**Kick-off: folding four-rotor crop-spraying drone, 10 litres**

Regional plant-protection services are tendering jointly for 1,000 spraying drones a year. Their crews treat terraces, wet fields and outbreak spots that tractors can't reach. One worker brings the machine in a pickup.

**Work**
- Carry 10 litres (10 kg) of spray liquid and hover for 12 minutes fully loaded on one battery.
- Use the services' own packs: 44.4 V, 16 Ah, 140 × 206 × 100 mm, 4.2 kg, AS150 socket. Loaded hover may draw 3 kW.
- Spray at least 2 L/min through standard flat-fan tips with a 15 mm flange. The spray line must hold 5 bar, and nothing may drip once the pump stops.
- Follow crop rows to a few centimetres, know its heading beside power lines, and detect obstacles ahead.

**Handling**
- Folded, it stands in 800 × 800 mm under a shelf 600 mm high.
- One person folds, unfolds and locks it without tools.
- No more than 18 kg with battery and empty tank.
- The filler opening is at least 75 mm across, for pouring from canisters.

**Loads and surroundings**
- Each rotor's mounting takes 110 N of lift, for gusts and hard climbs.
- Landings at 3 g with a full tank, on rough ground.
- Pesticides, fertiliser, dust, daily hosing down, air up to 40 °C.

**Tender conditions**
- District workshops must be able to replace legs, blades, nozzles and whole arms with hand tools. Spare parts are priced in the bid.
- The lowest compliant bid wins. Aim for a factory cost of 3,000 dollars without the battery. Where a costlier material only saves grams that we don't need, leave it out.

Processes and suppliers are open.

# The design

**What 26 kg in the air asks for**

My mass goal is 15.2 kg with battery. A first sum of the pieces comes nearer 16.2 kg, so I size for 26.2 kg with liquid. Each rotor then hovers at 26.2 × 9.81 / 4 = 64 N. At 110 N each, the four lift 1.7 times the weight. A 3 g landing puts 26.2 × 9.81 × 3 / 4 = 193 N on each leg.

**Rotors large enough for 3 kW**

I choose two-blade rotors 780 mm across. I expect 6.5 kg of lift at 2,500 rpm and 2.4 N m, which is 628 W at the shaft. Power for the same lift falls as the diameter grows. A 600 mm rotor would need about 816 W, or 3.3 kW for four before any motor loss, so it fails.

The rotor axes stand 655 mm from the centre and 926 mm from their neighbours, which leaves 146 mm between blade tips.

A direct-drive motor of 100 rpm/V suits this speed and saves a gearbox. It gives 2.5 N m continuously and 5.5 N m at peak. Hover takes 2.4 N m, and 110 N of lift about 4.2 N m. Two sealed 12 × 24 × 6 mm bearings carry the shaft, and 110 N is small beside their static rating of about 1.5 kN. The speed controller sits under the motor, and a thermal pad leads its heat into an aluminium cover in the downwash.

**Tank, pack and legs**

The liquid must sit near the middle, because it leaves during the flight. Its centre lies 35 mm ahead of the rotors' centre, so a full tank shifts the balance by 10 × 35 / 26.2 = 13 mm. The battery lies in a recess on top of the tank. Behind the tank it would need a counterweight. Here it lifts 13 mm and slides out to the rear. The filler is on a nose ahead of the frame, with an 84 mm mouth that can be reached with the battery in place.

Four brackets hang the tank directly on the legs, so no separate rails are needed. The legs are 19.05 × 1.2 mm aluminium 6061 tube, splayed 20 degrees. They hold the tank outlet 102 mm above the ground. With legs 60 mm lower it would clear by only 42 mm, and a stone could break it off and spill pesticide. A level landing bends a leg by at most 193 N × 140 mm = 27 N m at its socket, about 96 MPa. If two legs land first, that doubles to 192 MPa, still below the 240 MPa yield of 6061-T6. One leg taking it all would see 384 MPa and bend, so that case must be worked out before release, and the tube thickened if need be.

**A frame for four bending arms**

Lift on an arm becomes a couple between its two seats, 58 mm apart. The outer seat takes 110 × (655 - 102) / 58 = 1.05 kN. I put the seats between two 3 mm plates 46 mm apart and join the plates with upright webs. A moulded one-piece body would need a large tool and couldn't be repaired piece by piece.

Frame plates and arm tubes are phenolic laminate. Carbon-epoxy would be stiffer and lighter, but costs several times as much, and the mass limit doesn't demand it. The inner tubes are 40 × 2 mm and the outer ones 35 × 2 mm. At 110 N the outer tube sees 32 N m where it leaves the hinge, or 20 MPa. The worst section is in the rear inner tubes at the aerial holes: 49 N m on the drilled section gives 28 MPa.

**Folding into 800 mm**

The arms fold sideways about upright pins. A 90 degree fold would leave the motors 485 mm from the middle, more than a metre across. At 130 degrees, with the blades laid along the arms, the machine measures about 680 × 640 mm. Acetal clips hold the folded arms.

A toggle latch would be quicker, but it pulls on one side only, while this joint bends every way. I use a union nut, M44 × 2, whose cone draws the two end faces together all round. The hinge pin has 0.1 mm of play, so the faces meet before the pin bears. The halves and the nut are aluminium 7075, and the wiring runs through them.

The nut has a price. About 7 N m gives 1 kN of clamping, which resists 1 kN × 20 mm = 20 N m before the joint tips open on its rim. The faces start to part at about a third of that. Loaded hover puts 64 N × 352 mm = 23 N m on the joint, and 110 N puts 39 N m. That needs nearly 2 kN, or about 14 N m on the nut, so fork and nut have holes for a pin spanner.

**Spray without drips**

Each of the four tips gives 0.6 L/min at 3 bar, 2.4 L/min in all. The bought diaphragm pump delivers 3 L/min and reaches 5 bar. The tips hang 271 mm below the arms' axes in the downwash, on rods in rubber mounts that yield to the crop. A sprung diaphragm keeps each nozzle shut below about 0.5 bar. The wetted parts that we make are HDPE, acetal, polypropylene, FKM and EPDM.

**Processes for 1,000 a year**

- The tank is rotomoulded in HDPE. A blow mould would cost too much at this number. Rotomoulding wants even walls (3 mm) and round corners, and it shrinks unevenly, so parts that bridge several tank inserts get wide holes or slots.
- Blades are injection-moulded in glass-filled nylon, 8,000 a year. Carbon blades would be lighter, but the price aim rules them out.
- Motor mounts and leg sockets, 4,000 of each, are die-cast with draft, then machined at their seats.
- Laminate plates are routed, sheet-metal brackets laser-cut and bent, tubes sawn and drilled, and hinge parts turned and milled.
- The canopy and lower shell are moulded in ASA, which stands sunlight.

**Wiring, radio and sensors**

One AS150 plug feeds a distribution board on the lower plate, with a socket for each arm and fused sockets for pump and electronics. Each arm's power and signal wires share one braid through the hollow hinge. Two satellite antennas stand 300 mm apart on the rear arms and give position and heading. A radar sits on the tank's nose. The spray hoses run outside, under the arms.

**Assembly and repair**

Seats, leg sockets, webs and distribution board go on the lower plate, then the arms, then the upper plate with its electronics. Motors, aerials and lower shell follow. The tank is fitted out on the bench with pump, radar and one skid, then pushed up into the leg sockets before the second skid goes on. Nozzles, canopy, propellers and battery come last.

**Check against the memo**

- 10 litres and 10 kg: about 10.2 litres by estimate; measure the first tanks.
- Pack: met, 140 × 206 mm in a bay of 196 × 216 mm, with an AS150 plug.
- 12 minutes: 3 kW × 0.2 h = 600 Wh of the pack's 710 Wh. To be flown.
- 3 kW: about 68 A × 44.4 V = 3.0 kW, with no reserve. To gain some, mass must come off or the rotors improve. To be tested.
- 18 kg: likely at about 16.2 kg by estimate, but not shown; to be weighed.
- Folded size: met, about 680 × 640 mm of 800 × 800, and 564 mm high of 600.
- One person without tools: missed. The arms swing by hand, but tightening the nuts fully, and loosening them again, needs a pin spanner. Before release each nut must get its own fold-flat lever, clear of the rotor and the spray hose, and a catch against unscrewing in flight. Tests must set the torque, since 14 N m leaves no margin at 110 N. Keeping the faces shut there takes about 42 N m, so the joint needs wider faces or a stronger clamp.
- 2 L/min: to be tested. The tips pass 2.4 L/min at 3 bar, but the pump's 3 L/min isn't rated at that pressure. Tip flange: met, 15 mm. Drips and 5 bar: to be tested.
- Filler: met, 84 mm against 75.
- 110 N at a rotor: to be tested. The weak spots are the laminate plates, the drilled tubes and the hinge, whose faces part under this load. With a stiffness of about 7 GPa, the outer tube alone bends about 4 mm. At the edges of the aerial holes the stress may reach three times 28 MPa, to be checked against the tubes' strength.
- 3 g landing: to be tested. The tank hangs on four inserts in pull-out, about 120 N each and more at the front.
- Row accuracy, heading and obstacle detection: provided for; to be tested.
- Chemicals, hosing and 40 °C: to be tested. Hover uses 96% of the motor's continuous torque, so its heat at 40 °C must be worked out, or a stronger motor chosen.
- Repair: legs, blades and nozzles met, as all are bolted or screwed on. Whole arms: to be tested. They unplug, but canopy and upper plate must come off first, and the lower shell must be lowered to reach a nut. A motor controller alone needs soldering.
- 3,000 dollars: not costed, nor are the spare parts; the bid needs both. Phenolic laminate, nylon blades and the rotomoulded tank serve it.

The arm circuits have no fuses of their own, so a chafed wire could start a fire. Before release the distribution board needs one for each arm. It must carry all that the speed controller can draw, which is more than the 38 A of a hard climb, since a blown fuse brings the machine down, but open before the wires burn.

The model still lacks the arm fuses, the nuts' levers and their catches, and a hinge joint that stays shut at 110 N.

design.py (build123d, millimetres) builds the pieces and their assembly, and ends with product, the parts list, where each made piece names the folder of its shop programs. Its other words: bodies: what moves as one, the first standing still; joins: how the copies of a body hold; joints: a tree, each at 0 in the pose drawn; stops: copies that meet at the end of a range; followers: pushed along until they touch; order: each copy with the way it comes from, and how far; show: about six seconds of the product at work; limbs: a latch, tab or flap that bends as part of its piece; carries: the load of its use; yearly: how many are made in a year; spec: the ratings, loads, sizes and flows of such a product; drives: what moves each axis; tools: tool points with their payload; balances: it walks, flies, swims or balances; harnesses: wires and cables with their ends, holds and runs, cut to length. Part 1 of 3:

FILE: design.py
"""Folding 10-litre spraying quadcopter. The nose points to -y; arms 1 to 4 stand at 45, 135, 225 and 315 degrees."""
from functools import cache
from math import cos, radians, sin, sqrt, tan

from build123d import *


# ---------------------------------------------------------------- skeleton
ROTOR_X = 655
ARM_Z = 472
ARM_ANGLES = (45, 135, 225, 315)
PIVOT_X, PIVOT_Y = 303, 14.5  # the fold pin lies under the lock sleeve
FOLD = 130
DRAFT = 1
PRESS_FIT, STRETCHED = 0.08, 0.975  # oversize of what is pressed in; bore of a soft sleeve as a share of its tube
SQUEEZED = 0.8  # fitted thickness of flat rubber as a share of its free one
M3_CLEAR, M4_CLEAR, LEAD_IN = 3.4, 4.5, 0.5
TAP_DRILL = {3: 2.5, 4: 3.3, 5: 4.2}

# ---------------------------------------------------------------- centre frame
PLATE_T = 3
SEAT_H, SEAT_W, SEAT_T, SEAT_GAP = 23, 60, 7.94, 0.4
SEAT_XS, SEAT_SCREW_Y = (102, 160), 25
WEB_T, WEB_TAB, WEB_PLAY, WEB_SCREW_X, WEB_TAP = 6.35, 10, 0.1, 20, 8
WEB_X = sum(SEAT_XS) / 2
RIM_Z = ARM_Z - SEAT_H - PLATE_T
FLOOR_Z, UPPER_Z = RIM_Z + PLATE_T, ARM_Z + SEAT_H
TOP_Z = UPPER_Z + PLATE_T
UPPER_PLAN = [(95, -143), (143, -95), (112, -50), (112, 50), (143, 95), (95, 143)]
WINDOW_X, WINDOW_D = 77, 28
LOOM_HOLES, LOOM_HOLE_D = [(-88, 0), (0, -126)], 20
GROMMETS, GROMMET_D, GROMMET_BORE = [(0, 146), (-112, 14)], 20, 14
PDB_FLAT, PDB_T, PDB_LIFT, PDB_SOCKET_R, MAIN_PADS, MAIN_PAD_HOLE = 52, 2, 6, 43, [(-6.5, 42), (6.5, 42)], 5.6
PDB_HOLES = [(x, y) for x in (-44, 44) for y in (-14, 14)]
VOLTS, ARM_AMPS = 44.4, 16.5
DECK_W, DECK_L, DECK_T, DAMPER_H = 64, 96, 2, 8
DAMPERS = [(x, y) for x in (-25, 25) for y in (-42, 42)]
DECK_Z = TOP_Z + DAMPER_H
MODULES = {  # centre of the underside, size
    "Flight controller": ((0, 0, DECK_Z + DECK_T), (54, 72, 16)),
    "Receiver": ((0, 72, TOP_Z), (34, 32, 14)),
    "RTK box": ((0, 116, TOP_Z), (50, 40, 16)),
    "Bus hub": ((0, -80, TOP_Z), (50, 34, 14)),
    "Power module": ((0, -135, FLOOR_Z), (50, 32, 16)),
}

# ---------------------------------------------------------------- canopy and lower shell
SHELL_WALL, CANOPY_DRAFT, CANOPY_EDGE, NOSE_Y = 2.5, 2, 7, 182
BODY_PLAN = [(88, -NOSE_Y), (112, -152), (156, -108), (143, 0), (156, 108), (82, NOSE_Y)]
BODY_ROUNDS = [22, 60, 22, 400, 22, 22]
ROOF = [  # y, crown z, then x and z of crest, shoulder and flank
    (-192, 480, 60, 479, 110, 474, 170, 460),
    (-175, 500, 62, 498, 108, 491, 170, 470),
    (-150, 522, 68, 519, 116, 510, 170, 486),
    (-125, 537, 73, 532, 140, 510, 170, 492),
    (-100, 544, 76, 538, 148, 509, 170, 480),
    (-70, 546, 77, 540, 141, 516, 165, 466),
    (-35, 546, 78, 540, 134, 520, 158, 462),
    (0, 545, 78, 539, 131, 521, 155, 460),
    (35, 543, 78, 537, 134, 520, 158, 462),
    (70, 539, 78, 534, 141, 515, 165, 466),
    (100, 535, 78, 530, 148, 510, 170, 480),
    (130, 529, 76, 525, 142, 508, 170, 491),
    (160, 521, 73, 518, 130, 505, 170, 488),
    (192, 511, 70, 508, 120, 499, 170, 483)]
TRAY_H, TRAY_WALL = 15, 2
TRAY_PLAN = [(62, -179), (96, -138), (138, -96), (130, 0), (138, 96), (62, 179)]
TRAY_ROUNDS = [8, 60, 18, 400, 18, 8]
TRAY_Z = RIM_Z - TRAY_H
CANOPY_SCREWS = [(x, y) for y in (-165, 165) for x in (-36, 36)]
TRAY_SCREWS = [(-112, -34), (112, -34)]
SHELL_BRACKET_T, SHELL_BRACKET_W, SHELL_BRACKET_LEG, CLINCH_HOLE = 1.52, 24, 22, 4.2
SHELL_BRACKET_Y = NOSE_Y - SHELL_WALL - 0.2
SHELL_BRACKET_NUT = SHELL_BRACKET_Y - CANOPY_SCREWS[-1][1]
SEAL_X, SEAL_D, SEAL_NECK, SEAL_NECK_L, SEAL_SQUEEZE = 187, 52, 45, 7, 0.3

# ---------------------------------------------------------------- arms
STUB_D, ARM_D, TUBE_WALL = 40, 35, 2
STUB_FROM, STUB_TO, ARM_FROM, ARM_TO = 94, 275, 330, 602.5
STUB_SCREW_X, ARM_SCREW_X, COAX_HOLE = 243, 357, 6
BUNG_T, BUNG_LOOM, BUNG_LOOM_D, BUNG_COAX, BUNG_COAX_D = 5, (-7, -6), 9.4, (9, 5), 8
# The lock sleeve is a union nut: it screws on to the fork, and its cone draws the tongue's end face against the fork's, with 1 kN at 7 N m
HINGE_R, HINGE_THREAD, HINGE_PITCH, THREAD_RELIEF, BAND_X = 20, 44, 2, 3.15, -18
FORK_THREAD, SLEEVE_THREAD, LOCK_CONE = (-6, BAND_X + THREAD_RELIEF), (BAND_X + 0.5, -6.5), (14.5, 18)
HINGE_DRILL, HINGE_WAY_D, HINGE_WAY_Y = 17, 22, -2  # cable way
KNUCKLE, KNUCKLE_ROUND, RELIEF, RELIEF_Y, SLOT, TONGUE = 5, 4, 14, 3.5, 10, 9.9
PIN_D, PIN_L, BUSH_D, PIN_PLAY = 4, 22, 5.5, 0.1  # the play lets the end faces meet before the pin bears
BUSH_SEAT = BUSH_D - 0.03  # the bush closes as it is pressed in, and is then reamed to the pin's play
FORK_BORE, FORK_BORE_TO, TONGUE_BORE, TONGUE_BORE_FROM = 29.8, -18, 24.8, 20
FORK_OUTSIDE = [(17.4, -68), (17.9, -67.5), (17.9, -28), (21.5, -28), (21.5, BAND_X), (20.6, BAND_X), (20.6, FORK_THREAD[1]), (HINGE_THREAD / 2, FORK_THREAD[1]),
                (HINGE_THREAD / 2, FORK_THREAD[0] - 1.4), (20.6, FORK_THREAD[0]), (HINGE_R, FORK_THREAD[0] + 0.6), (HINGE_R, KNUCKLE)]
ORING_LEAD_L, ORING_LEAD_D = 1.5, ARM_D - 1  # ISO 3601-2 lead-in on the tongue's shoulder and the tube's end, which the sleeve's O-ring crosses both ways
TONGUE_SHOULDER = ARM_FROM - PIVOT_X
TONGUE_OUTSIDE = [(HINGE_R, -KNUCKLE), (HINGE_R, LOCK_CONE[0]), (ARM_D / 2, LOCK_CONE[1]), (ARM_D / 2, TONGUE_SHOULDER - ORING_LEAD_L),
                  (ORING_LEAD_D / 2, TONGUE_SHOULDER), (15.4, TONGUE_SHOULDER), (15.4, 61.5), (14.9, 62)]
ORING_X, ORING_BORE, ORING_CORD, ORING_GROOVE_D, ORING_GROOVE_W = 19.8, 34.5, 1.5, 37.5, 2  # in the sleeve: brakes it on the tongue and parks it on the tube
SPANNER_HOLE_D, FORK_SPANNER_X, SLEEVE_SPANNER_X = 2.5, -23, 24
SLEEVE_BORE, SLEEVE_LIP, CONE_RUN = HINGE_R + 0.05, ARM_D / 2 + 0.15, (LOCK_CONE[1] - LOCK_CONE[0]) / (HINGE_R - ARM_D / 2)
SLEEVE_CORE = HINGE_THREAD / 2 - 0.54 * HINGE_PITCH
SLEEVE_OUTSIDE = [(23.7, SLEEVE_THREAD[0]), (24.5, -16.7), (24.5, 13), (23.2, 14.5), (23.2, 17.5), (21.2, 22), (19.8, 22), (19.8, 26), (18.8, 27)]
SLEEVE_INSIDE = [(SLEEVE_LIP, 27), *((r, LOCK_CONE[0] + (HINGE_R - r) * CONE_RUN) for r in (SLEEVE_LIP, SLEEVE_BORE)), (SLEEVE_BORE, -2.5),
                 (SLEEVE_CORE, SLEEVE_THREAD[1] + THREAD_RELIEF), (HINGE_THREAD / 2, SLEEVE_THREAD[1] + THREAD_RELIEF), (HINGE_THREAD / 2, SLEEVE_THREAD[0])]
COLLAR_X, COLLAR_W, COLLAR_SCREW_Z, COLLAR_EYE_Z = 262, 24, -26.5, -34
HOSE_CLIP_X, HOSE_CLIP_W, HOSE_CLIP_SCREW_Z, HOSE_CLIP_EYE_Z = 443, 10, -24, -31
SLEEVE_TRAVEL = HOSE_CLIP_X - HOSE_CLIP_W / 2 - PIVOT_X - SLEEVE_OUTSIDE[-1][1]  # it parks against the hose clip
BAND_WALL, EARS_W, HOSE_D = 2.2, 10, 6
CLIP_ALONG, CLIP_W, CLIP_WALL, CLIP_TIP, CLIP_SCREW, CLIP_FORK, LUG_T = 39, 12, 5.5, 53, 33, 10, 4.4
CLIP_CORE_W, CLIP_CORE_ARC, CLIP_WEB, CLIP_LIP, CLIP_LIP_T, CLIP_FLARE = 1.8, 110, 3, 5, 3.5, 15
FOLDED = Vector(cos(radians(FOLD)), sin(radians(FOLD)))
CLIP_MOUTH = Vector(FOLDED.Y, -FOLDED.X)
CLIP_AT = Vector(PIVOT_X, PIVOT_Y) + FOLDED * CLIP_ALONG + CLIP_MOUTH * PIVOT_Y
CLIP_SCREW_AT = CLIP_AT - CLIP_MOUTH * CLIP_SCREW
ANTENNA_X, ANTENNA_SEAT, WHIP_SEAT, SADDLE_SCREW_Y, SADDLE_EAR, SADDLE_GAP = 212, 36, 42, 26.5, 4.5, 0.5
ANTENNA_TOWER, WHIP_TOWER = (35, 32, ANTENNA_SEAT), (25, 13, WHIP_SEAT)  # foot, top, height
TOWER_ROOF, STUD_D, STUD_PITCH, STUD_L = 3, 6, 0.75, 12

# ---------------------------------------------------------------- drives: x from the rotor axis, z from the arm axis
MOTOR_D, MOUNT_WALL, MOUNT_LOW, MOUNT_DECK, MOUNT_TOP = 88, 2.5, -10, 8, 11
NECK_X, NECK_W, CRADLE_X = ARM_TO + 0.5 - ROTOR_X, 48, -95
CLAMP_SCREWS = [(x, y) for x in (-85.5, -63.5) for y in (-20.5, 20.5)]
CLAMP_X, CLAMP_L, CLAMP_LOW, CLAMP_EAR, CRADLE_EAR = -74.5, 40, 1, 8.5, MOUNT_LOW
CLAMP_BOSS, LOCATING_HOLE = 21.5, 3.2
TOWER_D, TOWER_TOP, MOUNT_TAP = 30, 38.5, 8
STATOR_PIN_X, STATOR_PIN_D, STATOR_PIN_L, STATOR_PIN_Z = -23, 3, 10, 9
STATOR_SEAT = TOWER_D - 0.04
BEARING_BORE, BEARING_D, BEARING_W, BEARING_ZS = 12, 24, 6, (10, 31)  # 6901 bearings
BEARING_SEAT = BEARING_D - 0.02  # N7 with retaining compound: the fit alone is tight to 100 C
BEARING_TOP = BEARING_ZS[1] + BEARING_W
SHOULDERS = (BEARING_ZS[0] + BEARING_W, BEARING_ZS[1])  # the tower's land between the bearings: lift bears on its underside, weight on its top
INNER_SPACER = (BEARING_BORE + 0.1, 14.5, SHOULDERS[1] - SHOULDERS[0])
STATOR_D, STATOR_Z, STATOR_H, SLOTS, POLES = 81, 16, 20, 36, 42
COVER_T, GASKET_T = 3.04, 1.5
GASKET_Z = MOUNT_LOW - SQUEEZED * GASKET_T
COVER_Z = GASKET_Z - COVER_T
COVER_SCREWS = [(x, y) for x in (-28, 28) for y in (-28, 28)]
ROD_SCREWS = [(x, y) for x in (-10, 10) for y in (-10, 10)]
ESC_D, ESC_T, ESC_Z, ESC_SCREWS = 70, 1.6, -8, [(0, -30), (0, 30), (30, 0)]
ESC_PADS, ESC_SIGNAL = [(-29, -4.2), (-29, 4.2)], [(-26, y) for y in (10, 12.5, 15)]
PHASE_X, PHASE_YS, PHASE_HOLE, LEAD_HOLE = 22, (-14, 0, 14), 5, 13
PHASE_PADS, ESC_PAD_HOLE = [(PHASE_X, y) for y in PHASE_YS], 3.1
LAMP_X, LAMP_L, LAMP_W, LAMP_H, LAMP_WALL = -38.5, 40, 18, 17, 1.5
RING_BORE, RING_FROM, RING_TO, RING_CHAMFER = 84.8, 12.5, 42, 0.4
BELL_TOP, BELL_PAD, BELL_BORE, BELL_SPIGOT = 48, 39, BEARING_BORE - 0.03, RING_BORE + PRESS_FIT
BELL_RECESS = (42, 80, 44.5)  # inner and outer diameter, floor
BELL_ABOVE = [(22, BELL_TOP), (23, 47), (41, 47), (44, 44.5), (44, RING_TO)]
BELL_BELOW = [(BELL_SPIGOT / 2, RING_TO), (BELL_SPIGOT / 2, 39.5), (41.9, BELL_PAD), (7.5, BELL_PAD), (7.5, BEARING_TOP)]
SHAFT_HEAD_D, SHAFT_HEAD_H, SHAFT_TAP, SHAFT_L = 16, 2, 12, BELL_TOP - BEARING_ZS[0] - 0.4
HUB_SCREWS = [(x, y) for x in (-11, 11) for y in (-13.5, 13.5)]
BLADE_X, HUB_W, HUB_FOOT, HUB_BAR, HUB_POST_L, HUB_POST_W = 35, 20, 3.5, 9, 40, 14
HUB_PLATE_T, HUB_PLATE_SCREW_X, HUB_EYE, HUB_WINDOW_X, HUB_WINDOW = 3.04, 13, 8, 21, (8, 7, 2)
HUB_PILOT_D, HUB_PILOT_H, HUB_TAP = SHAFT_HEAD_D + 0.1, SHAFT_HEAD_H + 0.5, 7
ROOT_D, ROOT_T, BLADE_WASHER_T = 22, 6, 1
# The blade bolt clamps plate, pivot sleeve and hub solid; the blade swings on the sleeve in a bronze bush, and a wave washer sets its friction
JOURNAL_D, BLADE_BUSH_D, WAVE_GAP = 8, 10, 0.6
PIVOT_SLEEVE = (5.1, JOURNAL_D - 0.04, ROOT_T + 2 * BLADE_WASHER_T + WAVE_GAP)
HUB_POST = HUB_BAR + PIVOT_SLEEVE[2]
BLADE = [  # radius, leading edge, trailing edge, their heights over the root's middle, thickness
    (42, 8, -8, 0, 0, 4.4), (52, 12, -16, 0.3, -1.5, 4.4), (62, 13.5, -21.5, 0.5, -4, 4.4), (73, 14.5, -29, 0.5, -6, 4.4),
    (86, 14.5, -36, 0.5, -9.5, 4.4), (100, 14.5, -38, 0.3, -15.5, 4.4), (116, 14.5, -37.5, 0, -19, 4.4), (135, 14, -36, 0, -19, 4.4),
    (165, 14, -33.5, 0, -17.5, 4.3), (205, 13, -30.5, -0.7, -15.7, 4), (250, 12.5, -27, -1.7, -13.8, 3.6),
    (300, 12, -22.5, -2.6, -11.4, 3.1), (345, 11, -18.5, -3.1, -9.9, 2.6), (390, 10, -14, -3.3, -8.7, 2)]

# ---------------------------------------------------------------- drop rods and nozzles
ROD_D, ROD_WALL, ROD_TOP, ROD_L, ROD_THREAD, ROD_THREAD_L = 14.287, 1.5, -50, 133, 14, 14
ROD_SLOT_Z, ROD_SLOT_L, ROD_SLOT_W = -54, 34, 7.5
ROD_MOUNT_D, ROD_MOUNT_L, ROD_FLANGE_D, ROD_FLANGE_T = 19.5, 66, 37, 3
ROD_BUSH_D = 4.5
VALVE_Z, NOZZLE_D, NOZZLE_BORE, NOZZLE_TOP, NOZZLE_END, NOZZLE_THREAD = -222, 18, 12, 53, -30, 20
ROD_END = ROD_TOP - ROD_L - VALVE_Z
ROD_PITCH, NOZZLE_PITCH, NOZZLE_CAP_MOUTH, NOZZLE_CAP_TAP, VALVE_CAP_MOUTH, VALVE_CAP_TAP = 1, 1.5, -8, 9.5, -10, 8.5
VALVE_FACE, VALVE_THREAD_FROM, DIAPHRAGM_D, DIAPHRAGM_T, VALVE_CAP_L = 24, 14, 18, 1, 21
SPRING_D, SPRING_WIRE, SPRING_L = 10, 0.8, VALVE_CAP_L - 3 - DIAPHRAGM_T
TIP_FLANGE_D, TIP_FLANGE_T, STRAINER_T = 15, 2.5, 1.5  # ISO 8169 spray tip

# ---------------------------------------------------------------- landing gear
LEG_D, LEG_WALL, LEG_SPLAY, LEG_Y, LEG_L = 19.05, 1.2, 20, 66, 432
SKID_X, SKID_L, FOAM_D, FOAM_L = 264.84, 492, 42, 166
SKID_Z = FOAM_D / 2
FITTING_D, FITTING_BORE, LEG_BOLT_HOLE = 24, 19.25, 4.1
TEE_L, TEE_H, TEE_FLOOR, TEE_BOLT = 36, 40, 12, 27
SOCKET_S = (RIM_Z - SKID_Z) / cos(radians(LEG_SPLAY))  # along the leg from the skid's axis
SOCKET_X = SKID_X - SOCKET_S * sin(radians(LEG_SPLAY))
SOCKET_L, SOCKET_BOLT, SOCKET_FLANGE, SOCKET_SHOULDER = 44, -32, 5, TEE_FLOOR + LEG_L - SOCKET_S
SOCKET_SCREWS = [(x, y) for x in (-9, 9) for y in (-17, 17)]
BRACKET_H, BRACKET_BOLT, BRACKET_FOOT, BRACKET_REACH = 28, 16, 4, 33

# ---------------------------------------------------------------- tank
TANK_WALL, TANK_EDGE, RECESS_EDGE, TANK_FRONT, TANK_REAR, TANK_SIDE = 3, 6, 4.5, -132, 128, 154
SUMP_Z, SUMP_Y, BELLY_SLOPE = 154, 28, 0.04
TANK_ACROSS = [(58, 150), (104, 170), (TANK_SIDE, 228), (TANK_SIDE, 298), (94, 298), (80, 305)]  # underside
TANK_ALONG = [(TANK_FRONT, 320), *((y, SUMP_Z + (abs(y) - SUMP_Y) * BELLY_SLOPE) for y in (TANK_FRONT, -SUMP_Y, SUMP_Y, TANK_REAR)), (TANK_REAR, 320)]
FLUTE_W, FLUTE_FLANK, FLUTE_DEPTH = 36, 12, 3.5
TANK_CORNER = [(106, TANK_FRONT, 298), (88, TANK_FRONT, 197), (154, -112, 298)]
SNOUT_Y, SNOUT_R, SNOUT_FACE, SNOUT_TOP, SNOUT_TAPER = -226, 78, -287, 292, 4
BAY_W, BAY_L, BAY_Z, BAY_FLARE = 196, 216, 287, 12
DRAIN_X, DRAIN_W, DRAIN_L, DRAIN_Z = 38, 20, 36, 280  # a channel through the rear rim drains the battery's bay beside the pump
LEDGE_X, LEDGE_W, LEDGE_Z = 126, 40, 280
FILLER_D, FILLER_CORE, FILLER_TOP, FILLER_MOUTH, FILLER_HOLE, NECK_PITCH = 96, 92.6, 314, 84, 88, 3
OUTLET_D, OUTLET_CORE, OUTLET_Z, OUTLET_MOUTH, OUTLET_HOLE = 36, 33, 133.5, 21, 25
FILLER_NECK = (FILLER_D, FILLER_MOUTH, FILLER_HOLE, FILLER_TOP - SNOUT_TOP, 2.8)  # thread, mouth, hole, height, flare of the mouth
OUTLET_NECK = (OUTLET_D, OUTLET_MOUTH, OUTLET_HOLE, SUMP_Z - OUTLET_Z, 0.4)
NECK_THREAD_FROM, NECK_NOSE, FILLER_TAP, OUTLET_CAP_H, OUTLET_TAP = 5.5, 5, 13.4, 16.5, 12
CAP_D, CAP_H, CAP_WALL, CAP_LOBES, CAP_GASKET_T = 135, 20, 3, 12, 2
FILLER_GASKET, OUTLET_GASKET = (FILLER_MOUTH - 2, FILLER_CORE + 2), (OUTLET_MOUTH + 4, OUTLET_CORE - 0.2)
OUTLET_BOSS, G_QUARTER, G_PITCH, G_CORE = 9, 13.16, 1.337, 11.7  # G1/4 port
VENT_HOLE, VENT_RECESS = 4, 1.2
INSERT_D, INSERT_FLANGE, INSERT_L, POCKET_DEPTH = 6, 1.5, 10, 11.5  # blind pockets: the wall closes behind each insert
POCKET_D = INSERT_D - 0.4  # under the insert's knurl, which melts into the wall as it is set
BRACKET_S = (LEDGE_Z + INSERT_FLANGE - SKID_Z) / cos(radians(LEG_SPLAY))
HANGER_X = SKID_X - BRACKET_S * sin(radians(LEG_SPLAY)) - BRACKET_REACH
BAY_SCREWS = [(x, y) for x in (-84, 84) for y in (-92, 92)]
BATTERY_PLATE_HOLE, PUMP_PLATE_HOLE, RADAR_SLOT_L = 7, 6, 5.5  # room for the inserts' places, which scatter as the tank shrinks
PLATE_WASHER_BORE, PLATE_WASHER_D, PLATE_WASHER_T = 4.3, 12, 1.6  # DIN 7349 M4, over the plates' wide holes
BATTERY, BATTERY_PLATE_T, STRAP_Y, STRAP_W, STRAP_T = (140, 206, 100), 2, 56, 25, 2
PLATE_LIFT = 3  # room for the straps under the battery plate
BATTERY_Z = BAY_Z + INSERT_FLANGE + PLATE_LIFT + BATTERY_PLATE_T
RADAR, RADAR_Z, RADAR_INSERT_X = (69, 15, 60), 238, 18
RADAR_BRACKET_T, RADAR_BRACKET_H, RADAR_BRACKET_LEG, RADAR_GAP = 1.9, 26, 16, 4.5
RADAR_SCREW = RADAR_GAP + RADAR[1] / 2 - 0.5
PUMP_X, PUMP_Z, PUMP_STAND, PUMP_PORT, PUMP_PLATE_T = -84, 256, 27, 38, 4.76  # its hose rises beside the battery's way out
PUMP_PLAN = [(-114, 182), (-30, 182), (21, 208), (21, 280), (-20, 296), (-114, 296)]
PUMP_INSERTS = [(-80, 218), (-40, 192), (12, 218), (12, 272)]
PUMP_SCREWS = [(PUMP_X + x, PUMP_Z + z) for x in (22, 56) for z in (-31, 31)]
METER_L = 54
METER_Z = PUMP_Z - PUMP_PORT - METER_L / 2
METER_SCREWS = [(PUMP_X + x, METER_Z) for x in (-23, 23)]
PUMP_Y = TANK_REAR + INSERT_FLANGE + PUMP_PLATE_T + PUMP_STAND
ELBOW_D, ELBOW_RISE, ELBOW_L, ELBOW_TURN = 19, 11, 30, 118
ELBOW_Z = OUTLET_Z - SQUEEZED * CAP_GASKET_T - OUTLET_BOSS - ELBOW_RISE
CHIN_Z, CHIN_SLOPE, RADAR_LEAD_D, LEAD_CLIP_EYE = 214, 0.18, 4, (-9, 0, 3)
LEAD_CLIP_SEATS = [((-12, -225, CHIN_Z - (-225 - SNOUT_FACE) * CHIN_SLOPE), (0, -CHIN_SLOPE, -1)),  # for the radar's lead
                   *(((-32, side * 90, SUMP_Z + (90 - SUMP_Y) * BELLY_SLOPE), (0, side * BELLY_SLOPE, -1)) for side in (-1, 1))]
TANK_INSERTS = ([((x, y, LEDGE_Z), (0, 0, 1)) for x in (HANGER_X, -HANGER_X) for y in (-LEG_Y, LEG_Y)]
                + [((x, y, BAY_Z), (0, 0, 1)) for x, y in BAY_SCREWS]
                + [((x, TANK_REAR, z), (0, 1, 0)) for x, z in PUMP_INSERTS]
                + [((x, SNOUT_FACE, RADAR_Z), (0, -1, 0)) for x in (-RADAR_INSERT_X, RADAR_INSERT_X)] + LEAD_CLIP_SEATS)
HOSE_TEE_X, HOSE_TEE_L, HOSE_TEE_D, HOSE_TEE_HOLE = 84, 22, 14, 10.5
FEED_D, FEED_CLIP_AT, FEED_CLIP_EYE = 8, (-71, 116), (-11, 0, 5)  # holds the pump's hose out of the battery's way
HOSE_TEE_Z = TRAY_Z - HOSE_TEE_D / 2
HOSE_TEES = [Location((x, 0, HOSE_TEE_Z), (0, 0, turn)) for x, turn in ((0, 0), (HOSE_TEE_X, 90), (-HOSE_TEE_X, -90))]

# ---------------------------------------------------------------- frames
ARMS = [Location((0, 0, ARM_Z), (0, 0, angle)) for angle in ARM_ANGLES]
MOTORS = [arm * Pos(ROTOR_X, 0, 0) for arm in ARMS]
LEGS = [Rot(0, 0, side) * Location((SKID_X, y, SKID_Z), (0, -LEG_SPLAY, 0)) for side in (0, 180) for y in (-LEG_Y, LEG_Y)]
LEVEL = Plane(Rot(0, LEG_SPLAY, 0))  # the horizontal, seen from a leg
UP, DOWN = (0, 0, 1), (0, 0, -1)


def spot(frame, x=0, y=0, z=0):
    return (frame * Pos(x, y, z)).position


def plan_of(frames, points):
    return [tuple(spot(frame, *p))[:2] for frame in frames for p in points]


SEAT_HOLES = plan_of(ARMS, [(x, y) for x in SEAT_XS for y in (-SEAT_SCREW_Y, SEAT_SCREW_Y)])
WEBS = [Rot(0, 0, angle) * Pos(WEB_X, y) for angle in ARM_ANGLES for y in (-SEAT_SCREW_Y, SEAT_SCREW_Y)]
WEB_SCREWS = plan_of(WEBS, [(-WEB_SCREW_X, 0), (WEB_SCREW_X, 0)])
CROSS_BOLTS = plan_of(ARMS, [(SEAT_XS[0], 0)])
SOCKET_HOLES = [(x + dx, y + dy) for x in (SOCKET_X, -SOCKET_X) for y in (-LEG_Y, LEG_Y) for dx, dy in SOCKET_SCREWS]
HOSE_TEE_SCREWS = plan_of(HOSE_TEES, [(-HOSE_TEE_HOLE, HOSE_TEE_HOLE), (HOSE_TEE_HOLE, HOSE_TEE_HOLE)])
TRAY_BOSSES = [*HOSE_TEE_SCREWS, FEED_CLIP_AT]


# ================================================================ common features
def outline(points, rounds=0, plane=Plane.XY):
    """A polygon with rounded corners."""
    rounds = rounds if isinstance(rounds, list) else [rounds] * len(points)
    turning = sum(a[0] * b[1] - b[0] * a[1] for a, b in zip(points, points[1:] + points[:1]))
    with BuildSketch(plane) as sketch:
        Polygon(*(points if turning > 0 else points[::-1]), align=None)
        for corner, radius in zip(points, rounds):
            if radius:
                fillet(sketch.vertices().sort_by_distance((*corner, 0))[0], radius)
    return sketch.sketch


def both_sides(half):
    return half + [(-x, y) for x, y in reversed(half)]


def turned(profile, axis=Plane.XY, mode=Mode.ADD):
    """Revolves (radius, height) points about the plane's normal."""
    section = Plane(axis.origin, x_dir=axis.x_dir, z_dir=-axis.y_dir)
    revolve(outline(profile, plane=section), Axis(axis.origin, axis.z_dir), mode=mode)


def post(d, at, along, length, taper=0, mode=Mode.ADD):
    """A round boss that starts at a point."""
    turned([(0, 0), (d / 2, 0), (d / 2 - length * tan(radians(taper)), length), (0, length)], Plane(at, z_dir=along), mode)


def hole(d, at, along, depth, taper=0):
    post(d, at, along, depth, taper, Mode.SUBTRACT)


def cross_hole(d, at, along, length):
    hole(d, Vector(at) - Vector(along) * length / 2, along, length)


def lead_in_bore(d, at, along, depth):
    """A bore with a lead-in at its mouth."""
    turned([(0, 0), (d / 2 + LEAD_IN, 0), (d / 2, LEAD_IN), (d / 2, depth), (0, depth)], Plane(at, z_dir=along), Mode.SUBTRACT)


def tapped(d, at, along, depth):
    """A blind thread with its core hole and drill point."""
    core, run = TAP_DRILL[d] / 2, depth + 0.6 * d
    turned([(0, 0), (d / 2, 0), (d / 2, depth), (core, depth), (core, run), (0, run + 0.6 * core)], Plane(at, z_dir=along), Mode.SUBTRACT)


def ring(bore, d, low, high, axis=Plane.XY, mode=Mode.ADD):
    turned([(bore / 2, low), (d / 2, low), (d / 2, high), (bore / 2, high)], axis, mode)


def block(x, y, z, mode=Mode.ADD):
    """A box between pairs of coordinates."""
    with Locations([tuple(sum(pair) / 2 for pair in (x, y, z))]):
        Box(*(abs(b - a) for a, b in (x, y, z)), mode=mode)


def pierce(points, d):
    with Locations(points):
        Circle(d / 2, mode=Mode.SUBTRACT)


def threaded(moulding, *threads):
    """A moulding whose cored holes are threaded afterwards."""
    with BuildPart() as part:
        add(moulding)
        for d, mouth, along, depth in threads:
            hole(d, (0, 0, mouth), along, depth)
    return part.part


def make_washer(bore, d, thickness):
    with BuildPart() as part:
        ring(bore, d, 0, thickness)
    return part.part


# ================================================================ canopy and lower shell
def body_plan(inset=0, z=0, half=BODY_PLAN, rounds=BODY_ROUNDS):
    with BuildSketch(Plane.XY.offset(z)) as plan:
        add(outline(both_sides(half), rounds + rounds[::-1]))
        if inset:
            offset(amount=-inset)
    return plan.sketch


def roof_section(k, wall):
    """The roof across the aircraft at row k, with softened crests and shoulders."""
    y, crown, *rest = ROOF[k]
    before, after = ROOF[max(k - 1, 0)], ROOF[min(k + 1, len(ROOF) - 1)]
    sink = wall * sqrt(1 + ((after[3] - before[3]) / (after[0] - before[0])) ** 2)
    half = [Vector(x, z - RIM_Z) for x, z in zip(rest[::2], rest[1::2])]
    line = [Vector(-p.X, p.Y) for p in reversed(half)] + [Vector(0, crown - RIM_Z)] + half
    for cut in (0.2, 0.25):
        line = [line[0], *(a + (b - a) * t for a, b in zip(line, line[1:]) for t in (cut, 1 - cut)), line[-1]]
    ways = [(b - a).normalized() for a, b in zip(line[1:], line[3:-1])]
    line = [p + Vector(way.Y * wall, -way.X * sink) for p, way in zip(line[2:-2], ways)]
    with BuildSketch(Plane.XZ.offset(-y)) as section:
        with BuildLine():
            add(Edge.make_spline(line, parameters=list(range(len(line)))))
            Polyline(line[-1], (line[-1].X, -15), (line[0].X, -15), line[0])
        make_face()
    return section.sketch


@cache
def canopy_body(wall):
    with BuildPart() as body:
        extrude(body_plan(wall), 110, taper=CANOPY_DRAFT)
        loft([roof_section(k, wall) for k in range(len(ROOF))], mode=Mode.INTERSECT)
        fillet(body.faces().filter_by(GeomType.BSPLINE).sort_by(SortBy.AREA)[-1].edges(), CANOPY_EDGE - wall)
    return body.part


@cache
def arm_notches():
    with BuildPart() as notches:
        for angle in ARM_ANGLES:
            with BuildSketch(Plane(Location((0, 0, ARM_Z - RIM_Z), (0, 0, angle)) * Plane.YZ.offset(SEAL_X - 12).location)):
                Circle(SEAL_NECK / 2)
                add(outline(both_sides([(SEAL_NECK / 2 + 1.5, RIM_Z - ARM_Z), (SEAL_NECK / 2 - 0.2, 2)])))
            extrude(amount=16)
    return notches.part


def make_canopy():
    with BuildPart() as part:
        add(canopy_body(0))
        add(canopy_body(SHELL_WALL), mode=Mode.SUBTRACT)
        add(arm_notches(), mode=Mode.SUBTRACT)
    return part.part


@cache
def tray_body(wall):
    with BuildPart() as body:
        loft([body_plan(0.8 * wall, wall, TRAY_PLAN, TRAY_ROUNDS), body_plan(1 + 1.3 * wall, TRAY_H)], ruled=True)
        for x, y in CANOPY_SCREWS + TRAY_SCREWS:  # screw wells
            hole(10 + 2 * wall, (x, y, 0), UP, TRAY_H - TRAY_WALL + wall, 3)
        if wall:
            for x, y in TRAY_BOSSES:
                hole(6.4, (x, y, 0), UP, 9, DRAFT)
    return body.part


@cache
def tray_openings():
    with BuildPart() as openings:
        with BuildSketch():
            with GridLocations(2 * SOCKET_X + 18, 2 * LEG_Y, 2, 2):
                SlotOverall(40, FITTING_D + 4)
            with Locations(GROMMETS):
                Circle(GROMMET_D / 2)
        extrude(amount=TRAY_H - 5, taper=3)
        for x, y in CANOPY_SCREWS + TRAY_SCREWS:
            post(M3_CLEAR, (x, y, 0), UP, TRAY_H)
        for x, y in TRAY_BOSSES:
            post(2.4, (x, y, 0), UP, 9, 0.5)
    return openings.part


def make_lower_shell():
    with BuildPart() as part:
        add(tray_body(0))
        add(tray_body(TRAY_WALL), mode=Mode.SUBTRACT)
        add(tray_openings(), mode=Mode.SUBTRACT)
    return part.part


def make_shell_bracket():  # bonded inside the canopy
    t, leg, lean = SHELL_BRACKET_T, SHELL_BRACKET_LEG, tan(radians(CANOPY_DRAFT))
    with BuildPart() as part:
        corners = [(0, 0), (leg, 0), (leg, t), (t + t * lean, t), (t + leg * lean, leg), (leg * lean, leg)]
        extrude(outline(corners, [2 * t, 0, 0, t, 0, 0], Plane.XZ), SHELL_BRACKET_W / 2, both=True)
        hole(CLINCH_HOLE, (SHELL_BRACKET_NUT, 0, 0), UP, t)
    return part.part


def make_root_seal():
    bore, neck = STUB_D * STRETCHED / 2, SEAL_NECK / 2 + SEAL_SQUEEZE
    with BuildPart() as part:
        with BuildSketch():  # the neck fills the canopy's notch down to the lower plate
            Circle(neck)
            add(outline(both_sides([(neck + 1.3, -SEAT_H - SEAL_SQUEEZE), (neck - 0.2, 2)]), [1, 0, 0, 1]))
        extrude(amount=-SEAL_NECK_L)
        turned([(0, 0), (SEAL_D / 2, 0), (SEAL_D / 2 - 0.2, 1.5), (SEAL_D / 2 - 2, 2.6), (bore, 3), (0, 3)])
        cross_hole(2 * bore, (0, 0, 0), UP, 20)
    return part.part


# ================================================================ centre frame
def make_lower_plate():
    with BuildPart() as part:
        with BuildSketch():
            add(body_plan(SHELL_WALL + 0.7))
            pierce(SEAT_HOLES + SOCKET_HOLES + PDB_HOLES + CANOPY_SCREWS + TRAY_SCREWS, M3_CLEAR)
            pierce(CROSS_BOLTS, M4_CLEAR)
            pierce(GROMMETS, GROMMET_D)
            with Locations(WEBS):
                RectangleRounded(WEB_TAB + WEB_PLAY, WEB_T + 3.4, 1.7, mode=Mode.SUBTRACT)
        extrude(amount=PLATE_T)
    return part.part


def make_upper_plate():
    with BuildPart() as part:
        with BuildSketch():
            add(outline(both_sides(UPPER_PLAN), 8))
            pierce(SEAT_HOLES + WEB_SCREWS + DAMPERS, M3_CLEAR)
            pierce(CROSS_BOLTS, M4_CLEAR)
            pierce(plan_of(ARMS, [(WINDOW_X, 0)]), WINDOW_D)
            pierce(LOOM_HOLES, LOOM_HOLE_D)
            RectangleRounded(60, 60, 10, mode=Mode.SUBTRACT)
        extrude(amount=PLATE_T)
    return part.part


def web_face():
    """Its tab is bonded in the lower plate; the two notches leave a key's room over the leg sockets' screws."""
    end, tab = (SEAT_XS[1] - SEAT_XS[0] - SEAT_T) / 2 - WEB_PLAY, WEB_TAB / 2
    with BuildSketch() as face:
        add(outline(both_sides([(tab - 0.5, 0.2 - SEAT_H - PLATE_T), (tab, 0.7 - SEAT_H - PLATE_T), (tab, -SEAT_H), (end, -SEAT_H), (end, SEAT_H)])))
        with Locations((-12.5, -SEAT_H), (12.5, -SEAT_H)):
            SlotOverall(58, 9, rotation=90, mode=Mode.SUBTRACT)
    return face.sketch


def make_shear_web():
    """Stands between an arm's two seats, bonded to the lower plate and screwed to the upper, and makes a box of them."""
    with BuildPart() as part:
        extrude(web_face(), WEB_T)
        for x in (-WEB_SCREW_X, WEB_SCREW_X):
            tapped(3, (x, SEAT_H, WEB_T / 2), (0, -1, 0), WEB_TAP)
    return part.part


def make_controller_deck():
    with BuildPart() as part:
        with BuildSketch():
            RectangleRounded(DECK_W, DECK_L, 6)
            pierce(DAMPERS, M3_CLEAR)
        extrude(amount=DECK_T)
    return part.part


def seat_face(stock=0):
    with BuildSketch() as face:
        add(outline(both_sides([(SEAT_W / 2, -SEAT_H), (SEAT_W / 2, -SEAT_GAP)]), 1.5))
        Circle(STUB_D / 2 - stock, mode=Mode.SUBTRACT)
    return face.sketch


def seat_half(screw_hole):
    with BuildPart() as part:
        extrude(seat_face(), SEAT_T)
        for x, d in ((-SEAT_SCREW_Y, screw_hole), (0, M4_CLEAR), (SEAT_SCREW_Y, screw_hole)):
            hole(d, (x, -SEAT_H, SEAT_T / 2), (0, 1, 0), SEAT_H)
    return part.part


def make_arm_seat():
    return seat_half(3)


def make_seat_cap():
    return seat_half(M3_CLEAR)


def make_distribution_board():
    with BuildPart() as part:
        with BuildSketch():
            RegularPolygon(PDB_FLAT, 8, major_radius=False, rotation=22.5)
            pierce(PDB_HOLES, 3.2)
            pierce(MAIN_PADS, MAIN_PAD_HOLE)
        extrude(amount=PDB_T)
    return part.part


# ================================================================ arms
def stub(antenna):
    with BuildPart() as part:
        ring(STUB_D - 2 * TUBE_WALL, STUB_D, 0, STUB_TO - STUB_FROM, Plane.YZ)
        cross_hole(M4_CLEAR, (SEAT_XS[0] - STUB_FROM, 0, 0), UP, STUB_D)
        hole(M3_CLEAR, (STUB_SCREW_X - STUB_FROM, 0, 0), DOWN, STUB_D)
        if antenna:  # ways for the coaxial leads
            cross_hole(COAX_HOLE, (ANTENNA_X - STUB_FROM, 0, 0), UP, STUB_D + 2)
    return part.part


def make_front_stub():
    return stub(antenna=False)


def make_rear_stub():
    return stub(antenna=True)


def make_stub_bung():
    """Sits in the stub's inner end and grips the arm loom, so that folding pulls on no plug."""
    with BuildPart() as part:
        with BuildSketch():
            Circle(STUB_D / 2 - TUBE_WALL + SEAL_SQUEEZE)
            pierce([BUNG_LOOM], BUNG_LOOM_D)
            pierce([BUNG_COAX], BUNG_COAX_D)
        extrude(amount=BUNG_T)
    return part.part


def make_outer_arm():
    with BuildPart() as part:
        ring(ARM_D - 2 * TUBE_WALL, ARM_D, 0, ARM_TO - ARM_FROM, Plane.YZ)
        turned([(ORING_LEAD_D / 2, 0), (ARM_D / 2, 0), (ARM_D / 2, ORING_LEAD_L)], Plane.YZ, Mode.SUBTRACT)
        cross_hole(LOCATING_HOLE, (ARM_SCREW_X - ARM_FROM, 0, 0), UP, ARM_D + 2)
        hole(LOCATING_HOLE, (ROTOR_X + CLAMP_X - ARM_FROM, 0, 0), UP, ARM_D)
    return part.part


def knuckle_waste(way):
    """What is milled off a hinge half beyond its end face, leaving the knuckle, round which the arm's loom bends."""
    near, r = PIVOT_Y - KNUCKLE, KNUCKLE_ROUND
    corners = [(0, -25), (KNUCKLE + 1, -25), (KNUCKLE + 1, near + r), (KNUCKLE - r, near + r), (KNUCKLE - r, near), (0, near)]
    with BuildSketch() as waste:
        add(outline([(way * x, y) for x, y in corners]))
        pierce([(way * (KNUCKLE - r), near + r)], 2 * r)
    extrude(waste.sketch, 25, both=True, mode=Mode.SUBTRACT)


def make_hinge_fork():
    start = FORK_OUTSIDE[0][1]
    with BuildPart() as part:
        turned(FORK_OUTSIDE + [(HINGE_DRILL / 2, KNUCKLE), (HINGE_DRILL / 2, FORK_BORE_TO), (FORK_BORE / 2, FORK_BORE_TO), (FORK_BORE / 2, start)], Plane.YZ)
        knuckle_waste(1)
        hole(HINGE_WAY_D, (0, HINGE_WAY_Y, 0), (-1, 0, 0), -FORK_BORE_TO)
        block((-RELIEF, KNUCKLE), (0, 25), (-SLOT / 2, SLOT / 2), Mode.SUBTRACT)
        cross_hole(PIN_D - 0.02, (0, PIVOT_Y, 0), UP, 2 * HINGE_R)
        hole(3, (STUB_SCREW_X - PIVOT_X, 0, 0), DOWN, HINGE_R)
        hole(SPANNER_HOLE_D, (FORK_SPANNER_X, 0, 0), UP, 25)
    return part.part


def make_hinge_tongue():
    end = TONGUE_OUTSIDE[-1][1]
    with BuildPart() as part:
        turned(TONGUE_OUTSIDE + [(TONGUE_BORE / 2, end), (TONGUE_BORE / 2, TONGUE_BORE_FROM), (HINGE_DRILL / 2, TONGUE_BORE_FROM), (HINGE_DRILL / 2, -KNUCKLE)], Plane.YZ)
        knuckle_waste(-1)
        hole(HINGE_WAY_D, (0, HINGE_WAY_Y, 0), (1, 0, 0), TONGUE_BORE_FROM + 2)
        for side in (1, -1):
            block((-KNUCKLE, RELIEF), (RELIEF_Y, 25), (side * TONGUE / 2, side * 25), Mode.SUBTRACT)
        cross_hole(BUSH_SEAT, (0, PIVOT_Y, 0), UP, SLOT)
        cross_hole(3, (ARM_SCREW_X - PIVOT_X, 0, 0), UP, 2 * HINGE_R)
    return part.part


def make_lock_sleeve():
    with BuildPart() as part:
        turned(SLEEVE_OUTSIDE + SLEEVE_INSIDE, Plane.YZ)
        ring(ARM_D, ORING_GROOVE_D, ORING_X - ORING_GROOVE_W / 2, ORING_X + ORING_GROOVE_W / 2, Plane.YZ, Mode.SUBTRACT)
        hole(SPANNER_HOLE_D, (SLEEVE_SPANNER_X, 0, 0), UP, 25)
    return part.part


def split_band(tube_d, width, screw_z, eye_z):
    """A band round a tube, whose two ears take the clamp screw and close round the hose."""
    with BuildSketch() as band:
        Circle(tube_d / 2 + BAND_WALL)
        add(outline(both_sides([(EARS_W / 2, eye_z - 5), (EARS_W / 2, 0)]), [2, 0, 0, 2]))
        Circle(tube_d / 2, mode=Mode.SUBTRACT)
        pierce([(0, eye_z)], HOSE_D)
        Rectangle(1.6, 50, align=(Align.CENTER, Align.MAX), mode=Mode.SUBTRACT)
    half = extrude(band.sketch, width / 2, taper=0.6)
    mirror(half, Plane.XY)
    cross_hole(M3_CLEAR, (0, screw_z, 0), (1, 0, 0), EARS_W)


def make_clip_collar():
    key = [CLIP_SCREW_AT + CLIP_MOUTH * 5 + FOLDED * s - Vector(COLLAR_X, 0) for s in (-8, 9.5)]
    with BuildPart() as part:
        lug = [(-10, 20.5), (11.5, 20.5), *((p.X, p.Y) for p in key), (-6, 36)]
        extrude(outline(lug, plane=Plane.ZX), LUG_T, both=True)
        extrude(outline(both_sides([(LUG_T / 2 - 0.15, -12), (LUG_T / 2, 0), (LUG_T / 2 - 0.15, 12)]), plane=Plane.YZ), 50, mode=Mode.INTERSECT)
        split_band(STUB_D, COLLAR_W, COLLAR_SCREW_Z, COLLAR_EYE_Z)
        cross_hole(M3_CLEAR, (CLIP_SCREW_AT.Y, 0, CLIP_SCREW_AT.X - COLLAR_X), (0, 1, 0), 2 * LUG_T)
    return part.part


def make_hose_clip():
    with BuildPart() as part:
        split_band(ARM_D, HOSE_CLIP_W, HOSE_CLIP_SCREW_Z, HOSE_CLIP_EYE_Z)
    return part.part

def make_arm_clip():
    mean, tip = (ARM_D + CLIP_WALL) / 2, Vector(1, 0).rotate(Axis.Z, CLIP_TIP)
    lip = tip * mean + Vector(CLIP_LIP, 0).rotate(Axis.Z, CLIP_FLARE)
    with BuildPart() as part:
        with BuildSketch():
            Circle(ARM_D / 2 + CLIP_WALL)
            Rectangle(CLIP_SCREW + 4.5, CLIP_FORK, align=(Align.MAX, Align.CENTER))
            Circle(ARM_D / 2, mode=Mode.SUBTRACT)
            add(outline([(0, 0), (50 * tip.X, -50 * tip.Y), (50 * tip.X, 50 * tip.Y)]), mode=Mode.SUBTRACT)
            with Locations((mean * tip.X, mean * tip.Y), (mean * tip.X, -mean * tip.Y)):
                Circle(CLIP_WALL / 2)
            with Locations((-CLIP_SCREW, 0)):
                Rectangle(10.1, LUG_T, mode=Mode.SUBTRACT)
            pierce([(-23, 0)], 4.4)
        extrude(amount=CLIP_W / 2, taper=DRAFT)
        with BuildSketch():  # flared lips lead the tube in
            for side in (1, -1):
                with BuildLine(mode=Mode.PRIVATE) as flare:
                    Line((mean * tip.X, side * mean * tip.Y), (lip.X, side * lip.Y))
                SlotCenterPoint(flare.line @ 0.5, flare.line @ 1, CLIP_LIP_T)
        extrude(amount=CLIP_W / 2, taper=DRAFT)
        with BuildSketch(Plane.XY.offset(CLIP_W / 2)):  # the jaws are cored to an I-section
            for side in (1, -1):
                with BuildLine(mode=Mode.PRIVATE) as jaw:
                    CenterArc((0, 0), mean, side * CLIP_TIP, side * CLIP_CORE_ARC)
                SlotArc(jaw.edge(), CLIP_CORE_W)
        extrude(amount=(CLIP_WEB - CLIP_W) / 2, taper=2 * DRAFT, mode=Mode.SUBTRACT)
        mirror(about=Plane.XY)
        cross_hole(M3_CLEAR, (-CLIP_SCREW, 0, 0), (0, 1, 0), CLIP_FORK)
    return part.part


def saddle(foot_d, top_d, height):
    """Half a clamp on the stub, with a hollow tower for an aerial."""
    core, ceiling = (STUD_D - STUD_PITCH) / 2, height - TOWER_ROOF
    with BuildPart() as part:
        post(STUB_D + 5, (-12, 0, 0), (1, 0, 0), 24)
        block((-12, 12), (-32, 32), (0, SADDLE_EAR))
        with BuildSketch():
            RectangleRounded(16, 2 * SADDLE_SCREW_Y + 9, 5)
        extrude(amount=25, taper=1.5, mode=Mode.INTERSECT)
        turned([(0, 0), (foot_d / 2 + 0.5, 0), (foot_d / 2, 24), (top_d / 2, height - 1), (top_d / 2 - 1, height), (0, height)])
        turned([(0, 0), (foot_d / 2 - 2, 0), (foot_d / 2 - 2.5, 24), (top_d / 2 - 2.2, ceiling), (0, ceiling)], mode=Mode.SUBTRACT)
        post(2 * STUD_D, (0, 0, ceiling), DOWN, STUD_L - TOWER_ROOF, DRAFT)
        hole(2 * core, (0, 0, height), DOWN, STUD_L, -0.6)
        cross_hole(STUB_D, (0, 0, 0), (1, 0, 0), 50)
        block((-25, 25), (-35, 35), (-1, SADDLE_GAP), Mode.SUBTRACT)
        for y in (-SADDLE_SCREW_Y, SADDLE_SCREW_Y):
            hole(M3_CLEAR, (0, y, 0), UP, SADDLE_EAR)
    return part.part


def make_antenna_saddle():
    return threaded(saddle(*ANTENNA_TOWER), (STUD_D, ANTENNA_SEAT, DOWN, STUD_L))


def make_whip_saddle():
    return threaded(saddle(*WHIP_TOWER), (STUD_D, WHIP_SEAT, DOWN, STUD_L))


# ================================================================ drives
def mount_plan(inset=0, z=0, start=NECK_X):
    """The motor's round with its neck toward the tube."""
    with BuildSketch(Plane.XY.offset(z)) as plan:
        Circle(MOTOR_D / 2 - inset)
        Rectangle(-start, NECK_W - 2 * inset, align=(Align.MAX, Align.CENTER))
        fillet(plan.vertices().group_by(Axis.X)[1], 10 + inset)
        fillet(plan.vertices().group_by(Axis.X)[0], 1.5)
    return plan.sketch


@cache
def mount_casting():
    """The motor mount as cast, with stock on the tower."""
    r, shell = ARM_D / 2, ARM_D / 2 + MOUNT_WALL
    with BuildPart() as part:
        turned([(0, CRADLE_X + 0.5), (r, CRADLE_X + 0.5), (shell, CRADLE_X + 1), (shell, NECK_X + 2.5), (0, NECK_X + 3.3)], Plane.YZ)
        extrude(outline([(CRADLE_X - 1, 0), (NECK_X, 0), (NECK_X + 0.7, 22), (CRADLE_X - 1, 22)], plane=Plane.XZ), 25, both=True, mode=Mode.SUBTRACT)
        extrude(mount_plan(), MOUNT_TOP, taper=1.5)
        mirror(extrude(mount_plan(start=CRADLE_X), -MOUNT_LOW, taper=1.5, mode=Mode.PRIVATE), Plane.XY)
        with BuildPart(mode=Mode.SUBTRACT):  # the tube's seat, whose end has draft
            post(ARM_D, (NECK_X, 0, 0), (-1, 0, 0), 50)
            split(bisect_by=Plane((NECK_X - 0.01, 0, 0), z_dir=Vector(-1, 0, 0).rotate(Axis.Y, 1.2)))
        with BuildPart(mode=Mode.SUBTRACT):  # the controller's room
            extrude(mount_plan(MOUNT_WALL, MOUNT_LOW, NECK_X + 5), MOUNT_DECK - MOUNT_LOW, taper=2)
            with BuildSketch(Plane.XY.offset(MOUNT_DECK)):
                with PolarLocations(Vector(COVER_SCREWS[0]).length + 3, 4, 45):
                    SlotCenterToCenter(6, 7)
            extrude(amount=MOUNT_LOW - MOUNT_DECK, taper=1.5, mode=Mode.SUBTRACT)
            for x, y in ESC_SCREWS:
                hole(5.6, (x, y, ESC_Z + ESC_T), UP, 16, -2)
        turned([(0, MOUNT_TOP), (16.7, MOUNT_TOP), (16.5, STATOR_Z + 0.4), (15.7, STATOR_Z + 0.4), (15.3, TOWER_TOP), (0, TOWER_TOP)])
        low, high = SHOULDERS[0] - 0.4, SHOULDERS[1] + 0.4
        turned([(0, MOUNT_DECK), (11.6, MOUNT_DECK), (11.4, low), (10.9, low), (10.5, high), (11.4, high), (11.6, TOWER_TOP), (0, TOWER_TOP)], mode=Mode.SUBTRACT)
        post(6.5, (STATOR_PIN_X, 0, MOUNT_TOP), UP, STATOR_Z - MOUNT_TOP - 0.5, 2)
        for x, y in CLAMP_SCREWS:
            hole(6, (x, y, CRADLE_EAR), DOWN, 10, -2)
    return part.part


def make_motor_mount():
    with BuildPart() as part:
        add(mount_casting())
        ring(STATOR_SEAT, 40, STATOR_Z, TOWER_TOP, mode=Mode.SUBTRACT)
        turned([(STATOR_SEAT / 2, TOWER_TOP - LEAD_IN), (STATOR_SEAT / 2, TOWER_TOP), (STATOR_SEAT / 2 - LEAD_IN, TOWER_TOP)], mode=Mode.SUBTRACT)
        lead_in_bore(BEARING_SEAT, (0, 0, MOUNT_DECK), UP, SHOULDERS[0] - MOUNT_DECK)
        lead_in_bore(BEARING_SEAT, (0, 0, TOWER_TOP), DOWN, TOWER_TOP - SHOULDERS[1])
        hole(STATOR_PIN_D - 0.02, (STATOR_PIN_X, 0, MOUNT_DECK), UP, STATOR_Z - MOUNT_DECK)
        hole(LEAD_HOLE, (NECK_X - 1, 0, 0), (1, 0, 0), 9)
        for x, y in COVER_SCREWS:
            tapped(3, (x, y, MOUNT_LOW), UP, MOUNT_TAP)
        for x, y in ESC_SCREWS:
            tapped(3, (x, y, ESC_Z + ESC_T), UP, MOUNT_TAP)
        for x, y in CLAMP_SCREWS:
            hole(M3_CLEAR, (x, y, 0), DOWN, -CRADLE_EAR)
        for y in PHASE_YS:
            hole(PHASE_HOLE, (PHASE_X, y, MOUNT_DECK), UP, MOUNT_TOP - MOUNT_DECK)
    return part.part


@cache
def clamp_casting():
    r, shell, half = ARM_D / 2, ARM_D / 2 + MOUNT_WALL, CLAMP_L / 2
    with BuildPart() as part:
        turned([(0, -half), (r, -half), (shell, 0.5 - half), (shell, half - 0.5), (r, half), (0, half)], Plane.YZ)
        block((-30, 30), (-30, 30), (-30, CLAMP_LOW), Mode.SUBTRACT)
        with BuildSketch(Plane.XY.offset(CLAMP_LOW)):
            RectangleRounded(CLAMP_L + 1, NECK_W, 1.5)
        extrude(amount=CLAMP_EAR - CLAMP_LOW, taper=2)
        post(7, (0, 0, r), UP, CLAMP_BOSS - r, 5)
        cross_hole(ARM_D, (0, 0, 0), (1, 0, 0), 50)
        with BuildSketch(Plane.XY.offset(12)):
            with GridLocations(21, 0, 2, 1):
                SlotOverall(20, 8, rotation=90)
        extrude(amount=10, taper=-3, mode=Mode.SUBTRACT)
    return part.part


def make_clamp_cap():
    with BuildPart() as part:
        add(clamp_casting())
        hole(3, (0, 0, 0), UP, ARM_D)
        for x, y in CLAMP_SCREWS:
            hole(3, (x - CLAMP_X, y, 0), UP, CLAMP_EAR + 1)
    return part.part


def make_mount_cover():
    with BuildPart() as part:
        with BuildSketch():
            add(mount_plan(0.3, start=NECK_X + 3.3))
            pierce(COVER_SCREWS, M3_CLEAR)
            pierce(ROD_SCREWS, 3)
            with Locations((LAMP_X, 0)):
                SlotOverall(LAMP_L - 4, LAMP_W - 4, rotation=90, mode=Mode.SUBTRACT)
        extrude(amount=COVER_T)
    return part.part


def make_mount_gasket():
    with BuildPart() as part:
        with BuildSketch() as sketch:
            add(mount_plan(0.3, start=NECK_X + 3.3))
            with BuildSketch(mode=Mode.SUBTRACT) as opening:
                Circle(MOTOR_D / 2 - 4)
                pierce(COVER_SCREWS, 10)
                fillet([v for v in opening.vertices() if abs(v.Y) > 1], 1.5)
            pierce(COVER_SCREWS, M3_CLEAR)
        extrude(sketch.sketch, GASKET_T)
    return part.part


def make_lamp_lens():
    with BuildPart() as part:
        with BuildSketch():
            SlotOverall(LAMP_L, LAMP_W, rotation=90)
        extrude(amount=2)
        extrude(part.faces().sort_by(Axis.Z)[-1], LAMP_H - 2, taper=4)
        fillet(part.edges().group_by(Axis.Z)[-1], 6)
        with BuildSketch():
            SlotOverall(LAMP_L - 4.3, LAMP_W - 4.3, rotation=90)
        extrude(amount=-2)
        with BuildPart(mode=Mode.SUBTRACT) as room:
            with BuildSketch(Plane.XY.offset(-2)):
                SlotOverall(LAMP_L - 4.3 - 2 * LAMP_WALL, LAMP_W - 4.3 - 2 * LAMP_WALL, rotation=90)
            extrude(amount=LAMP_H - 0.5, taper=2)
            fillet(room.edges().group_by(Axis.Z)[-1], 3.5)
    return part.part


def make_bell_cap():
    with BuildPart() as part:
        turned([(BELL_BORE / 2, BEARING_TOP), (BELL_BORE / 2, BELL_TOP - LEAD_IN), (BELL_BORE / 2 + LEAD_IN, BELL_TOP)] + BELL_ABOVE + BELL_BELOW)
        ring(*BELL_RECESS[:2], BELL_PAD, BELL_RECESS[2], mode=Mode.SUBTRACT)
        for x, y in HUB_SCREWS:
            hole(3, (x, y, BELL_TOP), DOWN, BELL_TOP - BELL_PAD)
    return part.part


def make_rotor_ring():
    with BuildPart() as part:
        ring(RING_BORE, MOTOR_D, 0, RING_TO - RING_FROM)
        chamfer(part.edges().group_by(Axis.Z)[-1], RING_CHAMFER)
    return part.part


def make_rotor_shaft():
    r, head, length = BEARING_BORE / 2, SHAFT_HEAD_D / 2, SHAFT_L
    with BuildPart() as part:
        turned([(0, -length), (r - 0.5, -length), (r, 0.5 - length), (r, 0), (head, 0), (head, SHAFT_HEAD_H - 0.5), (head - 0.5, SHAFT_HEAD_H), (0, SHAFT_HEAD_H)])
        tapped(5, (0, 0, -length), UP, SHAFT_TAP)
    return part.part


def make_inner_spacer():  # the shaft screw clamps both inner rings through it
    return make_washer(*INNER_SPACER)


def make_pivot_sleeve():
    return make_washer(*PIVOT_SLEEVE)


def hub_levels():
    """The propeller hub's outline at its foot, its bar and its post."""
    with BuildSketch() as bar:
        SlotCenterToCenter(2 * BLADE_X, HUB_W)
    with BuildSketch() as foot:
        add(bar.sketch)
        RectangleRounded(30, 36, 4)
        fillet([v for v in foot.vertices() if abs(abs(v.Y) - HUB_W / 2) < 0.1 and abs(v.X) < 20], 3.5)
    with BuildSketch() as centre:
        SlotOverall(HUB_POST_L, HUB_POST_W)
    return [(foot.sketch, HUB_FOOT), (bar.sketch, HUB_BAR), (centre.sketch, HUB_POST)]


def make_propeller_hub():
    with BuildPart() as part:
        for sketch, height in hub_levels():
            extrude(sketch, height)
        hole(HUB_PILOT_D, (0, 0, 0), UP, HUB_PILOT_H)
        hole(HUB_EYE, (0, 0, 0), UP, HUB_POST)
        for x, y in HUB_SCREWS:
            hole(M3_CLEAR, (x, y, 0), UP, HUB_FOOT)
        for side in (-1, 1):
            hole(5, (side * BLADE_X, 0, 0), UP, HUB_BAR)
            tapped(3, (side * HUB_PLATE_SCREW_X, 0, HUB_POST), DOWN, HUB_TAP)
    return part.part


def make_hub_plate():
    with BuildPart() as part:
        with BuildSketch() as plate:
            Rectangle(2 * BLADE_X, HUB_POST_W + 1)
            with GridLocations(BLADE_X, 0, 3, 1):
                Circle(HUB_W / 2)
            fillet([v for v in plate.vertices() if abs(v.Y) > 1], 10)
            pierce([(-BLADE_X, 0), (BLADE_X, 0)], 5.2)
            pierce([(-HUB_PLATE_SCREW_X, 0), (HUB_PLATE_SCREW_X, 0)], M3_CLEAR)
            pierce([(0, 0)], HUB_EYE)
            with GridLocations(2 * HUB_WINDOW_X, 0, 2, 1):
                RectangleRounded(*HUB_WINDOW, mode=Mode.SUBTRACT)
        extrude(amount=HUB_PLATE_T)
    return part.part
